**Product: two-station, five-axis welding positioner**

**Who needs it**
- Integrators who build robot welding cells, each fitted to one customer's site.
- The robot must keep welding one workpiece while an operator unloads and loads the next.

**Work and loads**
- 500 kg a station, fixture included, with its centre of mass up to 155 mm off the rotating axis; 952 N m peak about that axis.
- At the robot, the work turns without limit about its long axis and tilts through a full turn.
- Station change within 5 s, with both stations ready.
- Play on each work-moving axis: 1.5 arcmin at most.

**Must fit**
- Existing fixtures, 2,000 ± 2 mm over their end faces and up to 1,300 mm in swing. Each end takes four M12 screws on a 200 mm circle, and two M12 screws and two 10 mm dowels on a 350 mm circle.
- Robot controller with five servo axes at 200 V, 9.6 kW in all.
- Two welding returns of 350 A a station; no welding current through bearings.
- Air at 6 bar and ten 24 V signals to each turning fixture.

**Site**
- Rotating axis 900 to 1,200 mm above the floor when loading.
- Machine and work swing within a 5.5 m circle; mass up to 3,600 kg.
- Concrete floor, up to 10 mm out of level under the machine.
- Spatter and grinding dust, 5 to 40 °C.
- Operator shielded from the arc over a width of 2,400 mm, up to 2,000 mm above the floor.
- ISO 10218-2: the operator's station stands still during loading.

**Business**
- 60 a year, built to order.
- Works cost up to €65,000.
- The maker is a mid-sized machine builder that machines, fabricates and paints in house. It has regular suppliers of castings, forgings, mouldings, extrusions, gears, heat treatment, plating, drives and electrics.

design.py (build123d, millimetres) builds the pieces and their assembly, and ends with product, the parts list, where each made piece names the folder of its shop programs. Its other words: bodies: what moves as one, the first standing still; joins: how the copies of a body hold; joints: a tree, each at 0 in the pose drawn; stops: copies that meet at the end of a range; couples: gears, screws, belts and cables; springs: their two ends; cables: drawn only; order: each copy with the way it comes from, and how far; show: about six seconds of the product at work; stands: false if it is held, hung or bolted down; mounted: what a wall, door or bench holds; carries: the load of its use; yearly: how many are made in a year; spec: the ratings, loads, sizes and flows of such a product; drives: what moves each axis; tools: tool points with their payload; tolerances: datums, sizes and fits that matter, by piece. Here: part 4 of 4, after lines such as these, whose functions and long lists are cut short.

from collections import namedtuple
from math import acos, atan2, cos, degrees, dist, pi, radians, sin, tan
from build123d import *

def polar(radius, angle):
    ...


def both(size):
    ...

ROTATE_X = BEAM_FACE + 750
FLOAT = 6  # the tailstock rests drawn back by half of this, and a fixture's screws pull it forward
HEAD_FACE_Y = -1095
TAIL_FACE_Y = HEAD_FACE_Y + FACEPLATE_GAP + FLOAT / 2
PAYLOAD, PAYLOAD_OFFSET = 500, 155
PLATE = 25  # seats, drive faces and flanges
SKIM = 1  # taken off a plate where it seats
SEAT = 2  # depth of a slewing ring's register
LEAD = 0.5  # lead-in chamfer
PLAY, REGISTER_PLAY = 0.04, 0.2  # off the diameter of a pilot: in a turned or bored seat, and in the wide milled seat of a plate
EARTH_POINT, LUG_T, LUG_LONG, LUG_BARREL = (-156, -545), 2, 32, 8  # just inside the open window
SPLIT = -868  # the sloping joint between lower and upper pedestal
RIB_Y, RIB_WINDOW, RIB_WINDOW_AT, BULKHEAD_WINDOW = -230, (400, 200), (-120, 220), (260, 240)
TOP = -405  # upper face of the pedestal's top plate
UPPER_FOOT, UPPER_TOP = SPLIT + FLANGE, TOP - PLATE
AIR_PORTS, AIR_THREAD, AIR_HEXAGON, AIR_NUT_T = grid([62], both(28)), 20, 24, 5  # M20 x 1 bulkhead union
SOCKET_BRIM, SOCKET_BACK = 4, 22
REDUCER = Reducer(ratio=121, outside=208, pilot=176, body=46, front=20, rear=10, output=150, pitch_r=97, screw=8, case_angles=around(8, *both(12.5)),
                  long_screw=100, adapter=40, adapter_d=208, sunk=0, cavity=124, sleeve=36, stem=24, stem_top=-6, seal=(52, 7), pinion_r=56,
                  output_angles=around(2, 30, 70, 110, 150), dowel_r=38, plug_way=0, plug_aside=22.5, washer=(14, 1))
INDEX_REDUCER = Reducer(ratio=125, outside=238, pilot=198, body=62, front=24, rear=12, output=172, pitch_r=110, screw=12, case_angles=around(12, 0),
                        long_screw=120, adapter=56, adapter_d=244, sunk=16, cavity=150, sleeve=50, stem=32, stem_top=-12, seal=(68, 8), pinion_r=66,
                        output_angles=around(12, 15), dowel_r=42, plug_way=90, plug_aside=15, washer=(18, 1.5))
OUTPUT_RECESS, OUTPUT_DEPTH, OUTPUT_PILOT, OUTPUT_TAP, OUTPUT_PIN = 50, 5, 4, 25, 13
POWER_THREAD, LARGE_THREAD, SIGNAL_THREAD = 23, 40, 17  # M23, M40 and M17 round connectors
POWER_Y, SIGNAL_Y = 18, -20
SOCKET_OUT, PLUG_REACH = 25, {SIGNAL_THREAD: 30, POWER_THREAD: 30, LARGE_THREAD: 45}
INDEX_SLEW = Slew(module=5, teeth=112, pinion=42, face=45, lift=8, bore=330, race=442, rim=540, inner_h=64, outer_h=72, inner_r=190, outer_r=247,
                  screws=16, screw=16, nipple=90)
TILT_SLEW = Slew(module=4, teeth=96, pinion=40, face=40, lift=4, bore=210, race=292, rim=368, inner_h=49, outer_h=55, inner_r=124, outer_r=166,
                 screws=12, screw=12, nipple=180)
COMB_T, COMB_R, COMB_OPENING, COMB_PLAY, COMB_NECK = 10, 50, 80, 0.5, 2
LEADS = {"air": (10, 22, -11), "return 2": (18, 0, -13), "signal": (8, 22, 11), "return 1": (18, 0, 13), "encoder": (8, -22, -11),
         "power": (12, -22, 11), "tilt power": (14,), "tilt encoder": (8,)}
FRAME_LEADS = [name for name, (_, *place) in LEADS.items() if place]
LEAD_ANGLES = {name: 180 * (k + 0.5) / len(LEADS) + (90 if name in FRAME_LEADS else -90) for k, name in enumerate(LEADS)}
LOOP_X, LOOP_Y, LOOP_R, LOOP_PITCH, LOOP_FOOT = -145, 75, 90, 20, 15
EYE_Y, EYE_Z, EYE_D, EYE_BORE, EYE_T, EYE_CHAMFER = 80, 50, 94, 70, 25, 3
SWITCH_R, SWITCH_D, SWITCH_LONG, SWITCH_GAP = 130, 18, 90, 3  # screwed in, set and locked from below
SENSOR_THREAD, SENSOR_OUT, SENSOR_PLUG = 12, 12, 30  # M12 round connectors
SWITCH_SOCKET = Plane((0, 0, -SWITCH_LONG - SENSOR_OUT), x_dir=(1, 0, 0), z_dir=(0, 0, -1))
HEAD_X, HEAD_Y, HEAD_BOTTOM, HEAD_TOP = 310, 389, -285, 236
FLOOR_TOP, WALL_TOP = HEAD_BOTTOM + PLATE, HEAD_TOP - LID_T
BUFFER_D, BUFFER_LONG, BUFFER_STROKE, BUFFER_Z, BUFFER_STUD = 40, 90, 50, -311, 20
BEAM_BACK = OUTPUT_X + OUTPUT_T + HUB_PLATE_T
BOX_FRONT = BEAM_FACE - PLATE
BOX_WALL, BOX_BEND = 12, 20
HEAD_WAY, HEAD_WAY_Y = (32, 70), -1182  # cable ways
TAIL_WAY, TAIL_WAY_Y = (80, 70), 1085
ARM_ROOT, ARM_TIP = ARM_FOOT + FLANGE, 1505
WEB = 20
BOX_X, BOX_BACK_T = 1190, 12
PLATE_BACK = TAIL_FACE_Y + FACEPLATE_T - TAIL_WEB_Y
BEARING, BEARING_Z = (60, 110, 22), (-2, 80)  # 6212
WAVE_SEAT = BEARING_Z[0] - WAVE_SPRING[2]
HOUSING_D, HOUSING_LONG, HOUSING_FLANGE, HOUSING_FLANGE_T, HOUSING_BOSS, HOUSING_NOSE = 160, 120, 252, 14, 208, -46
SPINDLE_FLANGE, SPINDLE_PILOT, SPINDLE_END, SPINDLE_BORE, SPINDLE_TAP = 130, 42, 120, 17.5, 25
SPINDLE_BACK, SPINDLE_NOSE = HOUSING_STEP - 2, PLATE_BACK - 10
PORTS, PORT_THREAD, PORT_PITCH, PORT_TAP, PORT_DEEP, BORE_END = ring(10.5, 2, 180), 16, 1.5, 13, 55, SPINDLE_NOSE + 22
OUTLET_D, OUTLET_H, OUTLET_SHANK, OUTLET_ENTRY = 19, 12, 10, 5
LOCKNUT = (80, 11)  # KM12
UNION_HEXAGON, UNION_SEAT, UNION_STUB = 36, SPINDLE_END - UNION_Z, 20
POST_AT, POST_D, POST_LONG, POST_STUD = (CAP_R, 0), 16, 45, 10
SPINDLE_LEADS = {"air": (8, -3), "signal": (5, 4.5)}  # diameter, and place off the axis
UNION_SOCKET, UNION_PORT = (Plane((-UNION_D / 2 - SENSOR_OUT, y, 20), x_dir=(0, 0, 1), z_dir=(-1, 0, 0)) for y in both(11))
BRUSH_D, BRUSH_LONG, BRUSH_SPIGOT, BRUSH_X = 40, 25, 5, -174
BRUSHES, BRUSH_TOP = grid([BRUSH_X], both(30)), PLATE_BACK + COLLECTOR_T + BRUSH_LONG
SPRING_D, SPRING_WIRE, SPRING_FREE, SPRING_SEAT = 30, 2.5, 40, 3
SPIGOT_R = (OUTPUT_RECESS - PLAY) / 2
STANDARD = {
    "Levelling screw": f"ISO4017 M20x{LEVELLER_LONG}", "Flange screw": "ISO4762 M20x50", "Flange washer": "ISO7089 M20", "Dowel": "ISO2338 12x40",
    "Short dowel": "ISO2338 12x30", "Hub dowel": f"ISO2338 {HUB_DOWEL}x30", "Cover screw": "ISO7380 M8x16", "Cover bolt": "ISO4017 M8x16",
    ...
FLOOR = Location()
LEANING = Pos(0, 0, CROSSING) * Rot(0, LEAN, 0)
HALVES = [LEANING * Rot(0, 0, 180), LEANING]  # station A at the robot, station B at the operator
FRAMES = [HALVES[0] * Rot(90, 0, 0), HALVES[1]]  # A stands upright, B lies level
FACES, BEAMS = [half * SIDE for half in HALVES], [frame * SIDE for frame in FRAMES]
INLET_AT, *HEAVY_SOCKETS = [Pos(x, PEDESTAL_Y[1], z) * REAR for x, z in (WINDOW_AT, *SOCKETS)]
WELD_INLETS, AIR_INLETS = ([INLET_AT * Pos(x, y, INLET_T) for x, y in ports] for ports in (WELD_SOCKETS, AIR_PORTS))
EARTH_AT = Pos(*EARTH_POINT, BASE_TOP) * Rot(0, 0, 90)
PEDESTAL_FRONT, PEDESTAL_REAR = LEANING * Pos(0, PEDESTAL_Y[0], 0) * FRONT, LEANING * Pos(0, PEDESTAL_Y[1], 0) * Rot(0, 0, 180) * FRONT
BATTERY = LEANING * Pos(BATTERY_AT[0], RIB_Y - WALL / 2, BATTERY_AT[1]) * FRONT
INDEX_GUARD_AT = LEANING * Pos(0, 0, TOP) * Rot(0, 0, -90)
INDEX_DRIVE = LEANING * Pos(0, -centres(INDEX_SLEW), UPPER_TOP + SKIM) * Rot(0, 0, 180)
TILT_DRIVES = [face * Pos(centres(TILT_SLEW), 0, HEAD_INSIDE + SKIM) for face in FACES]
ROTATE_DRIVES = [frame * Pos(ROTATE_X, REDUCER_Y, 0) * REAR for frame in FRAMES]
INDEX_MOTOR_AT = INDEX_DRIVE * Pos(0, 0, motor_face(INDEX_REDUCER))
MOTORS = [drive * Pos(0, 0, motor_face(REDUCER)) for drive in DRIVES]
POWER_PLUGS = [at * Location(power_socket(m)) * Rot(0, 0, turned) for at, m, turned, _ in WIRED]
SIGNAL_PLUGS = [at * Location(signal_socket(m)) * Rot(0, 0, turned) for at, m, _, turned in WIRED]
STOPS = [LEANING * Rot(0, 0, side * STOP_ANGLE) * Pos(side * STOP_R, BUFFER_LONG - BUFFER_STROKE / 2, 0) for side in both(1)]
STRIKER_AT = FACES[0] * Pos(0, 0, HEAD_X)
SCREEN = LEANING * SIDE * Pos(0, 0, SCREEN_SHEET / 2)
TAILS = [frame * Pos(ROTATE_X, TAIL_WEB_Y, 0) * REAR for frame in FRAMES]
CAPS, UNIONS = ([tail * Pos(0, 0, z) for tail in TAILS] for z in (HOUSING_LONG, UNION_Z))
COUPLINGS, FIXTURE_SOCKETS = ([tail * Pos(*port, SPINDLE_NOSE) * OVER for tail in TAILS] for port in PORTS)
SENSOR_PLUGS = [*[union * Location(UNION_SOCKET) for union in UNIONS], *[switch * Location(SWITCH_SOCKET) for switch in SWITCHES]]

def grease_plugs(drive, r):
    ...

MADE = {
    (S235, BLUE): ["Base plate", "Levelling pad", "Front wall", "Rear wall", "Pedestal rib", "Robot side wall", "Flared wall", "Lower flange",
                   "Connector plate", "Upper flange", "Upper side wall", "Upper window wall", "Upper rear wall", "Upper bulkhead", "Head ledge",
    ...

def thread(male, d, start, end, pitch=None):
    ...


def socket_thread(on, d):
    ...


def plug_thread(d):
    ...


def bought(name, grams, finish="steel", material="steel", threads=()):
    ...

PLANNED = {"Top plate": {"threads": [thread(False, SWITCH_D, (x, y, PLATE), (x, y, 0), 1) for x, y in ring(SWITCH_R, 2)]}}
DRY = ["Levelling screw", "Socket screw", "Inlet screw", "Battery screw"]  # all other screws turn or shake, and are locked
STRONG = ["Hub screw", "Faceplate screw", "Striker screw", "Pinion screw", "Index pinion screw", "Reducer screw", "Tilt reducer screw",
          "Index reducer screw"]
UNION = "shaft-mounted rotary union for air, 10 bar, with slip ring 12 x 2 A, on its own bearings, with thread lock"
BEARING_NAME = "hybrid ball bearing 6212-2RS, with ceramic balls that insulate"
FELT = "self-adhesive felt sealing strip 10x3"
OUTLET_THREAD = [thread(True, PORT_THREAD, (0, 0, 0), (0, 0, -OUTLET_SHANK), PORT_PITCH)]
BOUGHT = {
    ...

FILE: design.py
    "Motor key": bought("parallel key DIN 6885 A 6x6x32", 9),
    "Index motor key": bought("parallel key DIN 6885 A 10x8x50", 30),
    "Shaft seal": bought("radial shaft seal 36x52x7", 12, "black rubber", "rubber NBR"),
    "Index shaft seal": bought("radial shaft seal 50x68x8", 20, "black rubber", "rubber NBR"),
    "Reducer O-ring": {"bought": "ORING 171x3"},
    "Index O-ring": {"bought": "ORING 193x3"},
    "Index dust seal": bought(FELT, 10, "black felt", "felt"),
    "Tilt dust seal": bought(FELT, 14, "black felt", "felt"),
    "Sealing washer": bought("copper sealing washer DIN 7603 A 8x14x1", 1, "copper", "copper"),
    "Index sealing washer": bought("copper sealing washer DIN 7603 A 12x18x1.5", 2, "copper", "copper"),
    "Grease nipple": bought("grease nipple DIN 71412 A M6", 3, "zinc steel", threads=[thread(True, 6, (0, 0, 0), (0, 0, -6))]),
    "Stop buffer": bought("single-use crash damper 40x90 with stud M10, 70 kN over 50 mm, 3.5 kJ", 480, "blackened steel",
                          threads=[thread(True, 10, (0, 0, 0), (0, 0, -BUFFER_STUD))]),
    "Station switch": bought("inductive safety switch M18x1, 24 V, two channels", 110, "nickel", "brass",
                             [thread(True, SWITCH_D, (0, 0, 0), (0, 0, -SWITCH_LONG), 1), *socket_thread(SWITCH_SOCKET, SENSOR_THREAD)]),
    "Sensor plug": bought("keyed straight plug M12", 25, "black plastic", "brass", plug_thread(SENSOR_THREAD)),
    "Switch nut": bought("thin nut M18x1", 8, "nickel", "brass", [thread(False, SWITCH_D, (0, 0, 0), (0, 0, 4), 1)]),
    "Encoder battery box": bought("encoder backup battery box 3.6 V, with lid", 180, "black plastic", "ABS"),
    "Heavy socket": bought("keyed heavy-duty bulkhead socket size 16 B, two levers, four modules of 70 A or 40 A", 420, "grey paint", "aluminium"),
    "Signal socket": bought("keyed heavy-duty bulkhead socket size 16 B, two levers, four modules of 17 x 10 A", 380, "grey paint", "aluminium"),
    "Welding socket": bought("insulated welding panel socket 70-95, 500 A", 190, "black plastic", "brass"),
    "Air fitting": bought("push-in bulkhead union M20x1 for 10 mm hose", 70, "nickel", "brass",
                          [thread(True, AIR_THREAD, (0, 0, 0), (0, 0, -SOCKET_BACK), 1)]),
    "Air fitting nut": bought("thin nut M20x1", 8, "nickel", "brass", [thread(False, AIR_THREAD, (0, 0, 0), (0, 0, AIR_NUT_T), 1)]),
    "Air coupling": bought("self-sealing push-in bulkhead coupling M16x1.5 for 8 mm hose, with O-ring", 25, "nickel", "brass", OUTLET_THREAD),
    "Fixture socket": bought("keyed panel socket M12, 12 poles, 1.5 A, with thread M16x1.5", 20, "nickel", "brass", OUTLET_THREAD),
    "Hoist ring": bought("swivel hoist ring M16, 1.5 t", 560, "zinc steel", threads=[thread(True, 16, (0, 0, 0), (0, 0, -20))]),
    "Way grommet": bought("split oval cable grommet 32x70 for two leads", 55, "black rubber", "rubber EPDM"),
    "Insulating bush": bought("insulating sleeve washer M12, epoxy glass G10", 2, "brown plastic", "epoxy glass laminate"),
    "Torque post": bought("insulating stand-off 16x45, glass-filled polyamide, with stud M8", 18, "black plastic", "PA6-GF30",
                          [thread(True, 8, (0, 0, 0), (0, 0, -POST_STUD))]),
    "Wave spring": bought("multi-turn wave spring 92x103, 32 free, 700 N at 20, 58 N/mm", 90, material="spring steel"),
    "Earth lug": bought("crimp ring lug M8 for 10 mm2, serrated", 8, "tin", "copper"),
    "Arm shim": bought("laminated shim washer M16, 48x1", 12, "stainless steel", "stainless steel 304"),
    "Sight plug": bought("blanking grommet 20", 4, "black rubber", "rubber EPDM"),
    "Spindle bearing inner ring": bought(BEARING_NAME, 250),
    "Spindle bearing outer ring": bought(BEARING_NAME, 450),
    "Locknut": bought("self-locking shaft nut KM12, M60x2", 170, threads=[thread(False, BEARING[0], (0, 0, 0), (0, 0, LOCKNUT[1]), 2)]),
    "Rotary union stator": bought(UNION, 4200, "#3c3d40 paint", "aluminium", socket_thread(UNION_SOCKET, SENSOR_THREAD)),
    "Rotary union rotor": bought(UNION, 1600, threads=[thread(True, 20, (0, 0, UNION_SEAT), (0, 0, UNION_SEAT - UNION_STUB))]),
    "Earth brush": bought("copper-graphite earth brush 40x25 with braid, 350 A", 170, "copper", "copper"),
}


def made(name, material, finish):
    return {"folder": name.lower().replace(" ", "_"), "material": material, "finish": finish, **PLANNED.get(name, {})}


def stocked(name, norm):
    finish = {"ISO7380": "stainless steel", "ISO4017": "zinc steel", "ISO2338": "steel"}.get(norm.split()[0], "blackened steel")
    lock = " with thread sealant" if name == "Grease plug" else " with thread lock" * (name.endswith(("screw", "plug", "Cover bolt")) and name not in DRY)
    return {"bought": norm + " class 12.9" * (name in STRONG) + lock, "finish": finish}


def of(name, count=1, k=0):
    """The k-th set of count copies."""
    return [f"{name}-{k * count + i + 1}" for i in range(count)]


def one(name, k=0):
    return f"{name}-{k + 1}"


def ones(k, *names):
    return [one(name, k) for name in names]


def at(place, x=0, y=0, z=0):
    return [round(v, 3) for v in (place * Pos(x, y, z)).position]


def way(place, x=0, y=0, z=0):
    return [round(v, 6) for v in (place * Pos(x, y, z)).position - place.position]


X, Y, Z, NX, NY, NZ = (1, 0, 0), (0, 1, 0), (0, 0, 1), (-1, 0, 0), (0, -1, 0), (0, 0, -1)
STATIONS = "AB"
FACEPLATES = {"Headstock faceplate": HEAD_FACE_Y, "Tailstock faceplate": TAIL_FACE_Y}


def put(copies, place=None, side=Z, travel=100):
    copies = [copies] if isinstance(copies, str) else copies
    return {"put": copies} if place is None else {"put": copies, "from": way(place, *side), "travel": travel}


def led(copies, place, *moves):
    """Put in by several straight moves, given from its place outward."""
    return {"put": [copies] if isinstance(copies, str) else copies, "path": [way(place, *move) for move in moves]}


def group(name, steps, place, side=Z, travel=300):
    """Built aside, then put in as one."""
    return [{"group": name, "steps": steps}, put("@" + name, place, side, travel)]


def welds(copy, *others):
    return [[copy, other, "weld"] for other in others]


# A drive is named by the first words of its pieces and its place in their row of copies.
Drive = namedtuple("Drive", "place reducer motor k motor_k plug_k")
INDEX = Drive(INDEX_DRIVE, "Index", "Index", 0, 0, 0)
TILTS = [Drive(TILT_DRIVES[k], "", "Tilt", k, k, 1 + k) for k in (0, 1)]
ROTATES = [Drive(ROTATE_DRIVES[k], "", "Rotate", 2 + k, k, 3 + k) for k in (0, 1)]


def bit(drive, name, count=1):
    return of(f"Index {name}" if drive.reducer else name[0].upper() + name[1:], count, drive.k)


def motor_bits(drive, *names):
    return [one(f"{drive.motor} motor {name}", drive.motor_k) for name in names]


def o_ring_of(drive):
    return one("Index O-ring" if drive.reducer else "Reducer O-ring", drive.k)


def plugs_of(drive):
    return of("Grease plug", 2, 4 if drive.reducer else drive.k)


def mounting(drive):
    """A drive's adapter, and the screws that hold it and its reducer."""
    adapter_name, screw_name = {"Index": ("Index motor adapter", "Index reducer screw"), "Tilt": ("Tilt motor adapter", "Tilt reducer screw"),
                                "Rotate": ("Motor adapter", "Reducer screw")}[drive.motor]
    count = len((INDEX_REDUCER if drive.reducer else REDUCER).case_angles)
    return [one(adapter_name, drive.motor_k), *of(screw_name, count, drive.motor_k)]


def motor_plugs(drive):
    power = one("Power plug", drive.motor_k) if drive.motor == "Rotate" else one("Large power plug", drive.plug_k)
    return [power, one("Encoder plug", drive.plug_k)]


def drive_fixed(drive):
    return [*bit(drive, "reducer case"), o_ring_of(drive), *mounting(drive), *bit(drive, "shaft seal"), *plugs_of(drive),
            *motor_bits(drive, "stator", "brake", "encoder"), *bit(drive, "motor screw", 4), *motor_plugs(drive)]


def drive_rotor(drive):
    return [*motor_bits(drive, "rotor"), *bit(drive, "motor key"), *bit(drive, "reducer input gear"), *bit(drive, "sealing washer"),
            *bit(drive, "shaft screw")]


def drive_joins(drive):
    return [[*bit(drive, "shaft seal"), mounting(drive)[0], "press"], [*bit(drive, "motor key"), *motor_bits(drive, "rotor"), "press"]]


def drive_steps(drive, path=None):
    """Reducer and adapter go in as one, by the path if they can't come straight; the motor follows with its input gear.
    A pinion's pin is pressed in first, while the back of the bare reducer's output lies on the anvil."""
    p, name, plugs, (adapter_copy, *case) = drive.place, f"{drive.motor.lower()} {drive.motor_k + 1}", plugs_of(drive), mounting(drive)
    pin = [put(one("Pinion diamond pin", 2 if drive.reducer else drive.k), p, Z, 30)] * (drive.motor != "Rotate")
    gearing = [put(bit(drive, "reducer case") + bit(drive, "reducer output")), *pin, {"put": [o_ring_of(drive)], "in_place": "opened"}]
    reducer = group(f"{name} reducer", [
        put(adapter_copy), put(bit(drive, "shaft seal"), p, Z, 60),
        *[put(plug, seat, Z, 30) for plug, seat in zip(plugs, grease_plugs(p, INDEX_REDUCER if drive.reducer else REDUCER))],
        *group(f"{name} gearing", gearing, p, Z, 40)], p, NZ, 60)
    motor = group(f"{name} motor", [
        put(motor_bits(drive, "stator", "rotor", "brake", "encoder")), put(bit(drive, "motor key"), p, X, 30),
        put(bit(drive, "reducer input gear"), p, Z, 90), *screwed(bit(drive, "sealing washer"), bit(drive, "shaft screw"), p, Z, 70)], p, NZ, 130)
    screws, plugged = put(bit(drive, "motor screw", 4), p, NZ, 40), put(motor_plugs(drive), p, NX, 40)
    if path:
        reducer[1], screws = led(reducer[1]["put"], p, *path), led(screws["put"], p, (0, 0, -260), path[-1])
    if drive.motor == "Rotate":
        motor[0]["steps"].append(plugged)
        return [*reducer, put(case, p, Z, 110), *motor, screws]
    return [*reducer, led(case, p, (0, 0, -130 if path else -145), path[-1] if path else (0, 400, 0)), *motor, screws, plugged]


def tube_screws(k):
    return of("Wide washer", 4, k) + of("Tube screw", 4, k)


def screwed(washers, screws, place, side=Z, travel=100):
    return [put(washers, place, side, travel), put(screws, place, side, travel)]


def guard_pieces(axis, k, half):
    """Foot, wall and lid of a guard or of its nose."""
    return ones(k, f"{axis} {half} foot", f"{axis} {half} wall", f"{axis} {half} lid")


def felt_on(axis, k, half):
    return [one("Index dust seal", half == "nose")] if axis == "Index" else [one("Tilt dust seal", k)] * (half == "guard")


def cover_pieces(k):
    return [one("Motor cover foot", k), *of("Motor cover wall", 2, k), one("Motor cover cap", k)]


def hood_joins(foot, left, right, lid):
    return [*welds(left, foot, right, lid), *welds(right, foot, lid)]


def stacked(copies, place, side=Z):
    return [put(copies[0]), *[put(copy, place, side) for copy in copies[1:]]]


def guard_joins(axis, k):
    joins = []
    for half in ("guard", "nose"):
        foot, wall, lid = guard_pieces(axis, k, half)
        joins += [*welds(wall, foot, lid), *[[felt, lid, "glue"] for felt in felt_on(axis, k, half)]]
    return joins


def guard_steps(axis, k, place):
    return [step for half, side in (("guard", Z), ("nose", X))
            for step in group(f"{axis.lower()} {half} {k + 1}", stacked(guard_pieces(axis, k, half) + felt_on(axis, k, half), place), place, side)]


SCREEN_LOOP = ["Screen top rail-1", "Screen end post-1", "Screen bottom rail-1", "Screen inner post-1", "Screen notch rail-1", "Screen inner post-2",
               "Screen bottom rail-2", "Screen end post-2"]
SCREEN_PIECES = [*SCREEN_LOOP, "Screen centre post-1", *of("Screen sheet", 2), *of("Screen foot", 2)]
LOWER_WALLS = ["Front wall-1", "Rear wall-1", "Robot side wall-1", "Flared wall-1"]
UPPER_WALLS = ["Upper side wall-1", "Upper window wall-1", "Upper rear wall-1", "Upper bulkhead-1"]
SOCKET_SCREW_COPIES, GUARD_SCREW_COPIES, COVER_SCREW_COPIES = of("Socket screw", 20), of("Guard screw", 28), of("Cover screw", 18)


def beam_pieces(k):
    return [*ones(k, "Beam plate", "Beam side", "Beam far side", "Beam back", "Hub plate"), *of("Middle diaphragm", 2, k), *of("End diaphragm", 2, k),
            *of("Beam end", 2, k)]


FRAME_PIECES = ["Tilt bearing geared ring", "Output ring", "Short dowel", "Frame cable comb", "Front hatch", "Back hatch", "Headstock flange",
                "Headstock web", "Headstock side", "Headstock plug side", "Arm plug", "Drive box wall", "Drive box back", "Tip cover", "Cable duct",
                "Blanking plate", "Tailstock flange", "Tailstock web", "Tailstock side", "Tailstock far side", "Tailstock tip", "Bearing housing",
                "Bearing cap", "Torque post", "Wave spring", "Brush insulator", "Brush holder", "Brush cap", "Way grommet", "Hatch seat",
                "Headstock pad", "Tailstock pad"]
FRAME_SETS = {"Output screw": 12, "Beam screw": 8, "Comb screw": 2, "Headstock screw": 6, "Tailstock screw": 8, "Dowel": 4, "Hatch screw": 4,
              "Tip screw": 4, "Duct screw": 4, "Blanking screw": 2, "Motor cover screw": 4, "Housing screw": 8, "Cap screw": 4, "Holder screw": 2,
              "Insulator screw": 4, "Insulator washer": 4, "Brush spring": 2, "Brush cap screw": 2, "Front hatch screw": 4, "Blanking nut": 2,
              "Arm shim": 14}


def hub_screws(k):
    return [of(name, len(REDUCER.output_angles), k) for name in ("Insulating bush", "Hub washer", "Hub screw")]


def station_bodies(k):
    s, tilt, rotate = STATIONS[k], TILTS[k], ROTATES[k]
    sets = [copy for name, count in FRAME_SETS.items() for copy in of(name, count, k)]
    return {
        f"frame {s}": [*beam_pieces(k), *cover_pieces(k), *drive_fixed(rotate), *ones(k, *FRAME_PIECES), *sets,
                       one("Frame cable comb", 2 + k), *of("Comb screw", 2, 2 + k), *of("Insulator washer", 2, 4 + k),
                       *[copy for first in (10, 12, 14) for copy in of("Wide washer", 2, first + k)]],
        f"tilt pinion {s}": [*bit(tilt, "reducer output"), *ones(k, "Tilt pinion", "Pinion diamond pin"),
                             *of("Pinion screw", len(REDUCER.output_angles), k)],
        f"tilt rotor {s}": drive_rotor(tilt),
        f"headstock {s}": [*bit(rotate, "reducer output"), *ones(k, "Hub insulator", "Faceplate hub", "Headstock faceplate"),
                           *sum(hub_screws(k), []), *of("Hub dowel", 2, k), *of("Faceplate screw", 4, k)],
        f"rotate rotor {s}": drive_rotor(rotate),
        f"float {s}": [*of("Spindle bearing outer ring", 2, k), *ones(k, "Rotary union stator", "Sensor plug"), *of("Earth brush", 2, k)],
        f"tailstock {s}": [*ones(k, "Tailstock spindle", "Bearing spacer", "Locknut", "Rotary union rotor", "Tailstock faceplate", "Collector ring"),
                           *of("Spindle bearing inner ring", 2, k), *of("Spindle screw", 9, k), *of("Inner spindle screw", 6, k),
                           *of("Collector screw", 6, k), *ones(k, "Air coupling", "Fixture socket")],
    }


def head_side(k):
    return [*drive_fixed(TILTS[k]), *guard_pieces("Tilt", k, "guard"), *guard_pieces("Tilt", k, "nose"),
            *ones(k, "Drive face", "Head web", "Head tie", "Head side cover", "Cover bolt", "Sight plug", "Tilt bearing inner ring",
                  "Cable guide tube", "Tilt dust seal", "Grease nipple", "Jack screw", "Cable eye"),
            *of("Head ledge", 2, k), *of("Hoist ring", 2, k), *of("Tilt bearing screw", 12, k), *of("Guard screw", 10, k), *tube_screws(k),
            *of("Cover screw", 5, k), *of("Wide washer", 2, 16 + k), *of("Comb screw", 2, 4 + k)]


def station_joins(k):
    """All welds are MAG fillet or butt welds; the thin hoods and the screen's sheets are stitched."""
    plate, side, far, back, hub, *ribs, end_1, end_2 = beam_pieces(k)
    head_sides, tail_sides = ones(k, "Headstock side", "Headstock plug side"), ones(k, "Tailstock side", "Tailstock far side")
    pads = ones(k, "Headstock pad", "Tailstock pad")
    return [
        *guard_joins("Tilt", k), *hood_joins(*cover_pieces(k)), *drive_joins(TILTS[k]), *drive_joins(ROTATES[k]),
        *welds(side, plate, back, end_1, end_2, *ribs), *welds(far, plate, back, end_1, end_2, *ribs), *welds(hub, back, side, far),
        *welds(one("Hatch seat", k), plate), *welds(pads[0], plate, side, far, end_1), *welds(pads[1], plate, side, far, end_2),
        *welds(one("Headstock flange", k), one("Headstock web", k), *head_sides),
        *[join for name in ("Headstock web", "Drive box wall", "Drive box back") for join in welds(one(name, k), *head_sides)],
        *welds(one("Tailstock web", k), *tail_sides, *ones(k, "Tailstock flange", "Tailstock tip")),
        *[join for name in ("Tailstock flange", "Tailstock tip") for join in welds(one(name, k), *tail_sides)],
        *[[pin, pads[i], "press"] for i in (0, 1) for pin in of("Dowel", 2, 2 * k + i)], [*ones(k, "Short dowel", "Output ring"), "press"],
        [one("Pinion diamond pin", k), *bit(TILTS[k], "reducer output"), "press"],
        *[[pin, one("Faceplate hub", k), "press"] for pin in of("Hub dowel", 2, k)],
        *[[inner, one("Tailstock spindle", k), "press"] for inner in of("Spindle bearing inner ring", 2, k)],
        [*ones(k, "Sight plug", "Head side cover"), "press"], [*ones(k, "Way grommet", "Headstock flange"), "press"],
    ]


def tilt_steps(k):
    face = FACES[k]

    def lowered(copies, reach):
        """From above, between the head's webs."""
        return led(copies, face, (0, 0, -reach), (0, 400, 0))

    return [
        *drive_steps(TILTS[k], [(0, 0, -45), (260, 0, 0)]), lowered(one("Cable guide tube", k), 150),
        lowered(of("Wide washer", 4, k), 40), lowered(of("Tube screw", 4, k), 40),
        put(one("Tilt pinion", k), face), put(of("Pinion screw", len(REDUCER.output_angles), k), face),
        put(ones(k, "Tilt bearing inner ring", "Tilt bearing geared ring"), face, Z, 150), put(of("Tilt bearing screw", 12, k), face),
        put(one("Jack screw", k), face, X, 40), lowered(one("Grease nipple", k), 30),
        *guard_steps("Tilt", k, face), put(of("Guard screw", 10, k), face),
        put(one("Output ring", k), face), put(of("Output screw", 12, k), face), put(one("Short dowel", k), face),
    ]


def eye_steps(k):
    """After both guide tubes, in whose way the eyes would stand."""
    return [led(copies, HALVES[k], (0, -140, 0), (0, 0, 400))
            for copies in (one("Cable eye", k), of("Wide washer", 2, 16 + k), of("Comb screw", 2, 4 + k))]


def frame_steps(k):
    f, tail, s = FRAMES[k], TAILS[k], STATIONS[k]
    plate, side, far, back, hub, *ribs, end_1, end_2 = beam_pieces(k)
    bearings = [[inner, outer] for inner, outer in zip(of("Spindle bearing inner ring", 2, k), of("Spindle bearing outer ring", 2, k))]
    return [
        *group(f"beam {s}", [put(plate), put(ones(k, "Hatch seat", "Headstock pad", "Tailstock pad"), f, NX), put([side, far], f, NX, 200),
                             put(ribs, f, NX, 200), put(back, f, NX), put(end_1, f, NY), put(end_2, f, Y), put(hub, f, NX)], f, X, 200),
        put(of("Beam screw", 8, k), f, X, 250), put(of("Dowel", 4, k), f, X, 60), put(of("Arm shim", 14, k), f, X, 60),
        *group(f"headstock arm {s}", [
            put(one("Headstock web", k)), put(ones(k, "Headstock side", "Headstock plug side"), f, NY, 250), put(one("Headstock flange", k), f, NX),
            put(one("Drive box wall", k), f, NY, 200), put(one("Drive box back", k), f, NY), *drive_steps(ROTATES[k], [(0, 0, -21.5), (300, 0, 0)]),
            put(one("Hub insulator", k), f, Y), put(one("Faceplate hub", k), f, Y), *[put(row, f, Y) for row in hub_screws(k)],
            put(of("Hub dowel", 2, k), f, Y), put(one("Headstock faceplate", k), f, Y), put(of("Faceplate screw", 4, k), f, Y),
            put(one("Arm plug", k), f, NZ), put(one("Tip cover", k), f, X), put(of("Tip screw", 4, k), f, X)], f, X, 200),
        put(of("Headstock screw", 6, k), f, NX, 60),
        *group(f"tailstock arm {s}", [
            put(one("Tailstock web", k)), put(one("Tailstock side", k), f, Z), put(one("Tailstock far side", k), f, NZ),
            put(one("Tailstock flange", k), f, NX), put(one("Tailstock tip", k), f, X),
            *group(f"spindle {s}", [put(one("Bearing housing", k)), put(one("Wave spring", k), tail, Z, 170), put(bearings[0], tail, Z, 150),
                                    put(one("Tailstock spindle", k), tail, NZ, 190), put(one("Bearing spacer", k), tail, Z, 120),
                                    put(bearings[1], tail), put(one("Locknut", k), tail), put(one("Bearing cap", k), tail),
                                    put(of("Cap screw", 4, k), tail)], tail, NZ, 170),
            put(of("Housing screw", 8, k), tail, NZ), put(one("Torque post", k), tail),
            put(ones(k, "Rotary union stator", "Rotary union rotor"), tail, Z, 200), put(ones(k, "Air coupling", "Fixture socket"), tail, NZ, 40),
            *group(f"brush gear {s}", [put(one("Brush insulator", k)), put(one("Brush holder", k), tail, NZ),
                                       *screwed(of("Wide washer", 2, 14 + k), of("Holder screw", 2, k), tail)], tail, NZ, 100),
            *screwed(of("Insulator washer", 4, k), of("Insulator screw", 4, k), tail, NZ),
            *group(f"tailstock plate {s}", [put(one("Tailstock faceplate", k)), put(one("Collector ring", k), tail),
                                            put(of("Collector screw", 6, k), tail)], tail, NZ, 100),
            put(of("Spindle screw", 9, k) + of("Inner spindle screw", 6, k), tail, NZ),
            put(of("Earth brush", 2, k), tail), put(of("Brush spring", 2, k), tail), put(one("Brush cap", k), tail),
            *screwed(of("Insulator washer", 2, 4 + k), of("Brush cap screw", 2, k), tail), put(one("Sensor plug", k), tail, NX, 30)], f, X, 200),
        put(of("Tailstock screw", 8, k), f, NX, 60),
    ]


def closing_steps(k):
    """After the cables are pulled and plugged, which is done with both frames level."""
    f = FRAMES[k]
    return [
        put(one("Frame cable comb", k), f, X, 250), *screwed(of("Wide washer", 2, 10 + k), of("Comb screw", 2, k), f, X, 250),
        put(one("Frame cable comb", 2 + k), f, X), *screwed(of("Wide washer", 2, 12 + k), of("Comb screw", 2, 2 + k), f, X),
        put(one("Front hatch", k), f, X), put(of("Front hatch screw", 4, k), f, X), put(one("Back hatch", k), f, NX, 8),
        put(of("Hatch screw", 4, k), f, NX, 20),
        put(one("Way grommet", k), f, X, 40),
        *group(f"duct {k + 1}", [*stacked([*ones(k, "Cable duct", "Blanking plate"), of("Blanking screw", 2, k)], f, NY),
                                 put(of("Blanking nut", 2, k), f, Y)], f, NY, 250),
        put(of("Duct screw", 4, k), f, NY),
        *group(f"motor cover {k + 1}", stacked(cover_pieces(k), f, NY), f, NY, 150), put(of("Motor cover screw", 4, k), f, NY),
        put(one("Head side cover", k), HALVES[k], NY), put([*of("Cover screw", 5, k), one("Cover bolt", k)], HALVES[k], NY),
        put(one("Sight plug", k), HALVES[k], NY),
    ]


def hinge(name, on, moves, place, **more):
    return {"name": name, "type": "hinge", "on": on, "moves": moves, "at": at(place), "axis": way(place, *Z), **more}

def station_joints(k):
    s = STATIONS[k]
    # A frame stands upright only on the robot's side; the head indexes with both frames level.
    tilt = {"range": [-270, 90]} if k == 0 else {"range": [-180, 180], "after": {"tilt A": -90, "index": 180}}
    return [hinge(f"tilt {s}", "head", f"frame {s}", FACES[k] * Pos(0, 0, HEAD_X + TILT_SLEW.inner_h / 2), **tilt),
            hinge(f"tilt pinion {s}", "head", f"tilt pinion {s}", TILT_DRIVES[k]), hinge(f"tilt rotor {s}", "head", f"tilt rotor {s}", MOTORS[k]),
            hinge(f"rotate {s}", f"frame {s}", f"headstock {s}", ROTATE_DRIVES[k]),
            hinge(f"rotate rotor {s}", f"frame {s}", f"rotate rotor {s}", MOTORS[2 + k]),
            {**hinge(f"float {s}", f"frame {s}", f"float {s}", TAILS[k], range=[-FLOAT, 0]), "type": "slide"},
            hinge(f"tailstock {s}", f"float {s}", f"tailstock {s}", TAILS[k])]


def float_stops(k):
    front, rear = of("Spindle bearing outer ring", 2, k)
    return [{"joint": f"float {STATIONS[k]}", "at": 0, "between": [rear, one("Bearing cap", k)]},
            {"joint": f"float {STATIONS[k]}", "at": -FLOAT, "between": [front, one("Bearing housing", k)]}]


def float_springs(k):
    def spring(copy, xy, fixed, moving):
        return {"copy": copy, "from": [f"frame {STATIONS[k]}", at(TAILS[k], *xy, fixed)], "to": [f"float {STATIONS[k]}", at(TAILS[k], *xy, moving)]}

    return [spring(one("Wave spring", k), (0, 0), WAVE_SEAT, BEARING_Z[0]),
            *[spring(copy, xy, SPRING_SEAT, BRUSH_TOP) for copy, xy in zip(of("Brush spring", 2, k), BRUSHES)]]


def reduction(rotor, output, drive, r):
    return {"follows": rotor, "drive": output, "ratio": r.ratio, "between": bit(drive, "reducer input gear") + bit(drive, "reducer output"),
            "unit": True}


def station_couples(k):
    s = STATIONS[k]
    return [{"follows": f"tilt pinion {s}", "drive": f"tilt {s}", "ratio": -TILT_SLEW.teeth / TILT_SLEW.pinion,
             "between": ones(k, "Tilt pinion", "Tilt bearing geared ring")},
            reduction(f"tilt rotor {s}", f"tilt pinion {s}", TILTS[k], REDUCER),
            reduction(f"rotate rotor {s}", f"rotate {s}", ROTATES[k], REDUCER)]


def rated(joint, drive, static, dynamic, speed):
    return {"joint": joint, "by": motor_bits(drive, "stator", "rotor"), "rated": static, "peak": dynamic, "speed": speed, "brake": True}


# Electrics
# The robot's controller holds the five amplifiers, the external-axis board, the brake relays and the two-channel stop circuit;
# its stop button drops the drive contactors and all five brakes. The amplifiers limit each axis to its peak torque. The safety unit
# watches both channels of each encoder: it holds the tilt axes within their turn, and lets the head index only with both frames level;
# the frame that the station switches report at the operator it holds level, at a safe standstill.
#   200 V three-phase from the amplifiers, peaks of 3 s at most:
#     tilt motors 2.0 kW, 17 A, 42 A peak: heavy socket 1 (three 2-pole modules of 70 A, one for the brakes), leads 4 x 4 + 2 x 1 mm2, plugs 70 A
#     index motor 3.0 kW, 24 A, 56 A peak: heavy socket 2 (two 2-pole modules of 70 A), lead 4 x 6 + 2 x 1 mm2, plug 70 A
#     rotate motors 1.3 kW, 11 A, 28 A peak: heavy socket 2 (two modules of 3 x 40 A + 4 x 10 A), leads 4 x 2.5 + 2 x 1 mm2, plugs 30 A
#   24 V 5 A from the brake relays: one pair in each motor's power lead, 0.8 A a brake
#   5 V 1 A from the amplifiers and 3.6 V from the battery box, through the signal socket: one shielded lead to each absolute encoder
#   24 V 1 A from the safety inputs, through the signal socket: one lead to each station switch, and one through each slip ring to the
#     fixture's socket
#   welding return, 2 x 350 A: four welding sockets, each with one lead of 95 mm2 for 90 C to one brush. The work is insulated from the frame:
#     at the headstock by the hub's disc and bushes, at the tailstock by the ceramic balls, the union's post and the brush holder's laminate
#   protective earth: a core in each motor's lead earths pedestal, head and frames; a lead of 10 mm2 joins socket 2 to the earth bolt
#   air, 6 bar: one fitting and hose a station, through the rotary union and the spindle to the fixture's self-sealing coupling
# The leads that pass a joint are PUR torsion cables for robots, rated for 360 degrees of twist a metre each way: servo, encoder and signal
# cable with spiral-wound shields, and single-core robot welding cable of class 6 strands; the air hose is of polyurethane.
# They are laid without twist with both frames level, the middle of the tilt's range, so upright frame A has turned its own by 90 degrees.
# They slide in their combs, and a tie on each above the head's comb keeps the loop's length. In a beam they share a sleeve, but each
# return lead lies apart in an open braid, and is lugged to its brush; ties, sleeves, braids and lugs are left out

def point(body, place, xyz, heading):
    return [body, at(place, *xyz), way(place, *heading)]


def lead(d, finish, *through):
    return {"d": d, "finish": finish, "through": list(through)}


def inlet(socket, x=0, y=0):
    return [point("pedestal", socket, (x, y, z), NZ) for z in (-SOCKET_BACK, -SOCKET_BACK - 45)]


def into(body, plug, thread=SIGNAL_THREAD):
    reach = PLUG_REACH[thread]
    return [point(body, plug, (reach + 25, 0, reach), NX), point(body, plug, (reach, 0, reach), NX)]


def riser(name, k):
    """Through both combs and the index bore."""
    x, y = polar(COMB_R, LEAD_ANGLES[name])
    return [*[point("pedestal", HALVES[k], (x, y, z), Z) for z in (SPLIT - 40, UPPER_FOOT + 5)],
            *[point("head", HALVES[k], (x, y, z), Z) for z in (FLOOR_TOP - 5, FLOOR_TOP + COMB_T + LOOP_FOOT)]]


def twist_loop(name, k):
    """From the head's comb a quarter bend away from the lead's own frame, then half a turn up and back through the eye."""
    (_, y, z), (x0, y0), handle = LEADS[name], polar(COMB_R, LEAD_ANGLES[name]), 0.55 * LOOP_R
    foot = Vector(x0, y0, FLOOR_TOP + COMB_T + LOOP_FOOT)
    knee = Vector(x0 - LOOP_R, LOOP_Y - LOOP_PITCH * FRAME_LEADS.index(name), foot.Z + LOOP_R)
    rise = Bezier(foot, foot + (0, 0, handle), knee + (handle, 0, 0), knee)
    bow = TangentArc((LOOP_X, knee.Y, knee.Z), (LOOP_X, EYE_Y + y, EYE_Z + z), tangent=NX)
    return [point("head", HALVES[k], curve @ (eighth / 8), curve % (eighth / 8))
            for curve, eighths in ((rise, (2, 4, 6, 8)), (bow, range(9))) for eighth in eighths]


def across(name, k):
    """On through the tilt bore and along the beam, to where it turns into its arm."""
    (_, y, z), body, f = LEADS[name], f"frame {STATIONS[k]}", FRAMES[k]
    run, heading, ends = (490, NY, (-150, -1090)) if y < 0 else (500 - y, Y, (110, 985))
    return [*riser(name, k), *twist_loop(name, k),
            *[point(body, f, (BEAM_BACK + deep, y, z), X) for deep in (0, BOX_WALL + COMB_T + 2)],
            *[point(body, f, (run, s, z), heading) for s in ends]]


def station_cables(k):
    body, f, tail, row, signals = f"frame {STATIONS[k]}", FRAMES[k], TAILS[k], both(8)[k], HEAVY_SOCKETS[2]
    floating, spindle = f"float {STATIONS[k]}", f"tailstock {STATIONS[k]}"
    duct = [[point(body, f, (x, HEAD_WAY_Y, z), X) for x in (BOX_FRONT - 5, ARM_ROOT + 20, BOX_X - 5)] for z in (POWER_Y, SIGNAL_Y)]

    def arm(name):
        _, y, z = LEADS[name]
        return [*across(name, k), *[point(body, f, (x, TAIL_WAY_Y + y, z), X) for x in (BOX_FRONT, ARM_ROOT + COMB_T + 20)]]

    return [
        lead(LEADS["tilt power"][0], "orange rubber", *inlet(HEAVY_SOCKETS[0], 0, 2 * row), *riser("tilt power", k),
             *into("head", POWER_PLUGS[1 + k], LARGE_THREAD)),
        lead(LEADS["tilt encoder"][0], "green rubber", *inlet(signals, row, -30), *riser("tilt encoder", k), *into("head", SIGNAL_PLUGS[1 + k])),
        lead(LEADS["power"][0], "orange rubber", *inlet(HEAVY_SOCKETS[1], row, -24), *across("power", k), *duct[0],
             *into(body, POWER_PLUGS[3 + k], POWER_THREAD)[1:]),
        lead(LEADS["encoder"][0], "green rubber", *inlet(signals, row, -16), *across("encoder", k), *duct[1], *into(body, SIGNAL_PLUGS[3 + k])),
        *[lead(LEADS[name][0], "black rubber", *inlet(socket), *arm(name), point(body, f, (ROTATE_X + u - 90, TAIL_WAY_Y, -y), X),
               point(body, tail, (u, y, WEB), NZ), point(floating, tail, (u, y, BRUSH_TOP + BRUSH_SPIGOT), NZ))
          for name, socket, (u, y) in zip(("return 1", "return 2"), WELD_INLETS[2 * k:], BRUSHES)],
        lead(LEADS["signal"][0], "grey rubber", *inlet(signals, row, -2), *arm("signal"),
             *[point(floating, SENSOR_PLUGS[k], (0, 0, SENSOR_PLUG + out), NZ) for out in (150, 0)]),
        lead(LEADS["air"][0], "blue plastic", *inlet(AIR_INLETS[k]), *arm("air"),
             *[point(floating, UNIONS[k] * Location(UNION_PORT), (0, 0, out), NZ) for out in (180, 0)]),
        # from the union's rotor through the spindle to the fixture's coupling and socket
        *[lead(d, finish, *[point(spindle, tail, (x, 0, z), NZ) for z in (SPINDLE_END - UNION_STUB, SPINDLE_NOSE + PORT_DEEP - 5)],
               *[point(spindle, tail, (*port, z), NZ) for z in (BORE_END - 2, SPINDLE_NOSE + OUTLET_SHANK - OUTLET_ENTRY)])
          for (d, x), port, finish in zip(SPINDLE_LEADS.values(), PORTS, ("blue plastic", "grey rubber"))],
        lead(6, "yellow rubber", *inlet(signals, row, 12),
             *[point("pedestal", LEANING, (both(SWITCH_R)[k], 200, z), Z) for z in (SPLIT - 40, UPPER_FOOT + 30)],
             point("pedestal", SENSOR_PLUGS[2 + k], (0, 0, SENSOR_PLUG), NZ)),
    ]


def to_front(x, y):
    """Through the pedestal's rib and up into the index motor's room."""
    return [point("pedestal", FLOOR, (x - 140, RIB_Y, 210), NY), point("pedestal", LEANING, (x, y, SPLIT - 10), Z)]


def toleranced(datums, *features):
    return {"general": "ISO 2768-mK", "datums": datums, "features": list(features)}


def seat_tolerances(slew):
    """The slewing ring's seat and register. The depth of the reducer's spot face only shifts the pinion along its teeth, with 2 to spare
    under the guard, so the general tolerance holds for it; it is square to the register by being cut in the same set-up."""
    return toleranced([[slew.race / 2 - 4, 0, PLATE - SEAT], [slew.race / 2, 0, PLATE - SEAT + LEAD]],
                      {"at": [slew.race / 2, 0, PLATE - SEAT + LEAD], "size": "H8"})


def pinion_tolerances(r):
    return toleranced([[0, r.dowel_r, 0], [SPIGOT_R, 0, -OUTPUT_PILOT / 2]], {"at": [r.dowel_r, 0, 10], "size": "H7", "position": 0.02})


product = {
    "name": "Five-axis two-station welding positioner",
    "yearly": 60,
    "pieces": {
        **{name: made(name, material, finish) for (material, finish), names in MADE.items() for name in names},
        **{name: stocked(name, norm) for name, norm in STANDARD.items()},
        **BOUGHT,
    },
    "bodies": {
        "pedestal": ["Base plate-1"],
        "index pinion": ["Index reducer output-1", "Index pinion-1", "Pinion diamond pin-3",
                         *of("Index pinion screw", len(INDEX_REDUCER.output_angles))],
        "index rotor": drive_rotor(INDEX),
        "head": ["Index bearing geared ring-1", "Index ring-1", "Index cover ring-1", *of("Cover ring screw", 6), "Short dowel-3", "Head floor-1",
                 "Head lid-1", "Striker-1", "Station cam-1", "Cam screw-1", "Cable comb-2", *of("Head screw", 16), *of("Lid screw", 8),
                 *of("Lid plug", 2), *of("Striker screw", 5), *tube_screws(4), *of("Screen screw", 4), *SCREEN_PIECES, *head_side(0), *head_side(1)],
        **station_bodies(0), **station_bodies(1),
    },
    "joins": [
        *welds("Base plate-1", *LOWER_WALLS, "Pedestal rib-1"), *welds("Lower flange-1", *LOWER_WALLS),
        *[join for wall in LOWER_WALLS[:2] for join in welds(wall, *LOWER_WALLS[2:])],
        *welds("Upper flange-1", *UPPER_WALLS), *welds("Top plate-1", *UPPER_WALLS[:2], UPPER_WALLS[3], "Jack block-1", *of("Stop block", 2)),
        *[join for wall in UPPER_WALLS[:2] for join in welds(wall, *UPPER_WALLS[2:])],
        *guard_joins("Index", 0),
        *[join for face in of("Drive face", 2) for join in welds(face, "Head floor-1", *of("Head web", 2), *of("Head ledge", 4), *of("Head tie", 2))],
        *welds("Head floor-1", *of("Head web", 2)),
        *[[a, b, "weld"] for a, b in zip(SCREEN_LOOP, SCREEN_LOOP[1:] + SCREEN_LOOP[:1])],
        *welds("Screen notch rail-1", "Screen centre post-1", *of("Screen foot", 2)),
        *welds("Screen top rail-1", "Screen centre post-1"),
        *[join for k in (0, 1) for join in welds(one("Screen sheet", k), "Screen top rail-1", "Screen notch rail-1",
                                                 *ones(k, "Screen end post", "Screen bottom rail", "Screen inner post"))],
        *[[pin, "Lower flange-1", "press"] for pin in of("Dowel", 2, 4)], ["Short dowel-3", "Index ring-1", "press"],
        ["Pinion diamond pin-3", "Index reducer output-1", "press"], *drive_joins(INDEX), *station_joins(0), *station_joins(1),
    ],
    "joints": [hinge("index", "pedestal", "head", LEANING * Pos(0, 0, TOP + INDEX_SLEW.inner_h / 2), range=[0, 180], after={"tilt A": -90}),
               hinge("index pinion", "pedestal", "index pinion", INDEX_DRIVE), hinge("index rotor", "pedestal", "index rotor", INDEX_MOTOR_AT),
               *station_joints(0), *station_joints(1)],
    "stops": [*float_stops(0), *float_stops(1)],
    "springs": [*float_springs(0), *float_springs(1)],
    "couples": [{"follows": "index pinion", "drive": "index", "ratio": -INDEX_SLEW.teeth / INDEX_SLEW.pinion,
                 "between": ["Index pinion-1", "Index bearing geared ring-1"]},
                reduction("index rotor", "index pinion", INDEX, INDEX_REDUCER), *station_couples(0), *station_couples(1)],
    # Ratios in all are 333, 290 and 121. At 82% the motors' rated torques give 5220, 3020 and 820 N m; the ratings lie under these.
    "drives": [rated("index", INDEX, 4844, 6055, 54), *[rated(f"tilt {s}", drive, 2533, 3166, 62) for s, drive in zip(STATIONS, TILTS)],
               *[rated(f"rotate {s}", drive, 762, 952, 148) for s, drive in zip(STATIONS, ROTATES)]],
    "tools": [{"on": one(name, k), "at": at(FRAMES[k], ROTATE_X + PAYLOAD_OFFSET, y), "payload_kg": PAYLOAD / 2}
              for k in (0, 1) for name, y in FACEPLATES.items()],
    "carries": [{"on": ones(k, *FACEPLATES), "newtons": 9.81 * PAYLOAD} for k in (0, 1)],
    # Supply rails, their currents and what each lead reaches are listed under Electrics above.
    "cables": [
        lead(16, "orange rubber", *inlet(HEAVY_SOCKETS[1], 0, 8), *to_front(160, -397), *into("pedestal", POWER_PLUGS[0], LARGE_THREAD)),
        lead(8, "green rubber", *inlet(HEAVY_SOCKETS[2], 8, 26), *to_front(145, -365), *into("pedestal", SIGNAL_PLUGS[0])[1:]),
        lead(5, "grey rubber", *inlet(HEAVY_SOCKETS[2], -8, 26), *to_front(-150, -320), point("pedestal", BATTERY, (0, -40, 22), Y)),
        lead(6, "green rubber", *inlet(HEAVY_SOCKETS[1], 0, 34), to_front(-16, 0)[0], point("pedestal", EARTH_AT, (LUG_LONG, 0, LUG_BARREL / 2), NX)),
        *station_cables(0), *station_cables(1),
    ],
    "order": [
        put(of("Levelling pad", 8)),
        *group("lower pedestal", [put("Base plate-1"), put([*LOWER_WALLS[:2], "Pedestal rib-1"], FLOOR, Z, 500), put("Robot side wall-1", FLOOR, NX),
                                  put("Flared wall-1", FLOOR, X), put("Lower flange-1", LEANING), put(of("Dowel", 2, 4), LEANING),
                                  *group("connectors", [
                                      put("Connector plate-1"), put(of("Welding socket", 4) + of("Air fitting", 2), INLET_AT),
                                      put(of("Air fitting nut", 2), INLET_AT, NZ), put(SOCKET_SCREW_COPIES[:8], INLET_AT)], INLET_AT),
                                  put([*of("Heavy socket", 2), "Signal socket-1"], INLET_AT),
                                  put(of("Inlet screw", 6) + SOCKET_SCREW_COPIES[8:], INLET_AT),
                                  *[led(copy, FLOOR, (0, 0, 70), (0, -150, 0)) for copy in ("Earth lug-1", "Earth bolt-1")],
                                  led(of("Levelling screw", 4), FLOOR, (0, 0, 85), (-150, 0, 0)),
                                  put(of("Levelling screw", 4, 1), FLOOR)], FLOOR),
        *group("upper pedestal", [put("Upper flange-1"), put(UPPER_WALLS[:2], LEANING, Z, 450), put(UPPER_WALLS[2:], LEANING, Z, 450),
                                  put("Top plate-1", LEANING), put(of("Stop block", 2), LEANING), put("Jack block-1", LEANING, NY),
                                  *drive_steps(INDEX),
                                  put("Cable comb-1", LEANING, NZ),
                                  *screwed(of("Wide washer", 4, 3), of("Tube screw", 4, 3), LEANING, NZ)], LEANING),
        *[led(of(name, 5, k), LEANING, (0, 0, 60), (x, 0, 0)) for name in ("Flange washer", "Flange screw") for k, x in enumerate(both(150))],
        put(of("Flange washer", 2, 5), LEANING), put(of("Flange screw", 2, 5), LEANING),
        put("Encoder battery box-1", BATTERY), put(of("Battery screw", 2), BATTERY),
        put("Cable guide tube-3", LEANING), *screwed(of("Wide washer", 4, 2), of("Tube screw", 4, 2), LEANING),
        put(of("Station switch", 2), LEANING, NZ, 90), put(of("Switch nut", 2), LEANING, NZ, 40), put(of("Sensor plug", 2, 1), LEANING, NZ, 30),
        put("Index pinion-1", LEANING), put(of("Index pinion screw", len(INDEX_REDUCER.output_angles)), LEANING),
        put(["Index bearing inner ring-1", "Index bearing geared ring-1"], LEANING, Z, 200), put(of("Index bearing screw", 16), LEANING),
        put("Jack screw-3", LEANING, NY), put("Grease nipple-3", LEANING, NZ, 30),
        *guard_steps("Index", 0, INDEX_GUARD_AT), put(GUARD_SCREW_COPIES[20:], LEANING),
        *group("index ring", [put("Index ring-1"), put("Index cover ring-1", LEANING, NZ), put(of("Cover ring screw", 6), LEANING, NZ),
                              put("Short dowel-3", LEANING)], LEANING),
        *[put(copy, stop, NY, 40) for copy, stop in zip(of("Stop buffer", 2), STOPS)],
        *group("head", [put("Head floor-1"), put(of("Drive face", 2), LEANING), put(of("Head web", 2), LEANING, Z, 500),
                        put(["Head ledge-1", "Head ledge-3"], LEANING, NY),
                        put(["Head ledge-2", "Head ledge-4"], LEANING, Y), put(of("Head tie", 2), LEANING), put(of("Hoist ring", 2), FACES[0]),
                        put(of("Hoist ring", 2, 1), FACES[1]), put("Station cam-1", LEANING, NZ), put("Cam screw-1", LEANING),
                        put("Striker-1", STRIKER_AT), put(of("Striker screw", 5), STRIKER_AT)], LEANING),
        put(of("Head screw", 16), LEANING, Z, 120), put("Cable comb-2", LEANING), *screwed(of("Wide washer", 4, 4), of("Tube screw", 4, 4), LEANING),
        *tilt_steps(0), *tilt_steps(1), *eye_steps(0), *eye_steps(1), *frame_steps(0), *frame_steps(1), *closing_steps(0), *closing_steps(1),
        led("Front cover-1", PEDESTAL_FRONT, (0, 0, 4), (0, 30, 0), (0, 0, 150)), put(COVER_SCREW_COPIES[10:14], PEDESTAL_FRONT),
        put("Vent cover-1", PEDESTAL_REAR), put(COVER_SCREW_COPIES[14:], PEDESTAL_REAR),
        put("Head lid-1", LEANING), put(of("Lid screw", 8) + of("Lid plug", 2), LEANING),
        *group("screen", [*stacked([*SCREEN_LOOP, "Screen centre post-1"], SCREEN), *[put(sheet, SCREEN, NZ) for sheet in of("Screen sheet", 2)],
                          put(of("Screen foot", 2), LEANING, NZ)], LEANING),
        put(of("Screen screw", 4), LEANING),
    ],
    "show": [{"move": {"rotate A": 180, "tailstock A": 180}, "seconds": 1.25},
             {"move": {"tilt A": -90, "rotate A": 360, "tailstock A": 360}, "seconds": 1.5},
             {"move": {"index": 180}, "seconds": 3.4},
             {"move": {"tilt B": 90, "rotate B": 180, "tailstock B": 180}, "seconds": 1.5}],
    # Eight M20 floor anchors pull the base plate onto its levelling screws, and so lock them; they are left out
    "stands": False,
    "mounted": ["Base plate-1", *of("Levelling pad", 8)],
    "spec": {"grams": 3232000, "watts": 9600, "loads": [{"joint": f"rotate {s}", "newton_metres": 952} for s in STATIONS],
             "flows": [{"of": "air", "bar": 6, "bore": 5, "in": at(AIR_INLETS[k], z=10), "out": at(COUPLINGS[k], z=OUTLET_H - 2)} for k in (0, 1)]},
    "tolerances": {
        "Index pinion": pinion_tolerances(INDEX_REDUCER), "Tilt pinion": pinion_tolerances(REDUCER),
        "Top plate": seat_tolerances(INDEX_SLEW), "Drive face": seat_tolerances(TILT_SLEW),
        "Bearing housing": toleranced([[HOUSING_FLANGE / 2 - 4, 0, SKIM], [(HOUSING_D - REGISTER_PLAY) / 2, 0, WEB]],
                                      {"at": [BEARING[1] / 2, 0, BEARING_Z[1]], "size": "H7", "position": 0.03, "ra": 0.8}),
        "Tailstock spindle": toleranced([[SPINDLE_FLANGE / 2 - 4, 0, PLATE_BACK], [BEARING[0] / 2, 0, 0]],
                                        {"at": [BEARING[0] / 2, 0, 0], "size": [0, 0.02], "ra": 0.8}),
        # The dowel holes are finish-reamed through the hub into its faceplate, with the two screwed together on the bench.
        "together": [["Faceplate hub", "Headstock faceplate"]],
    },
}
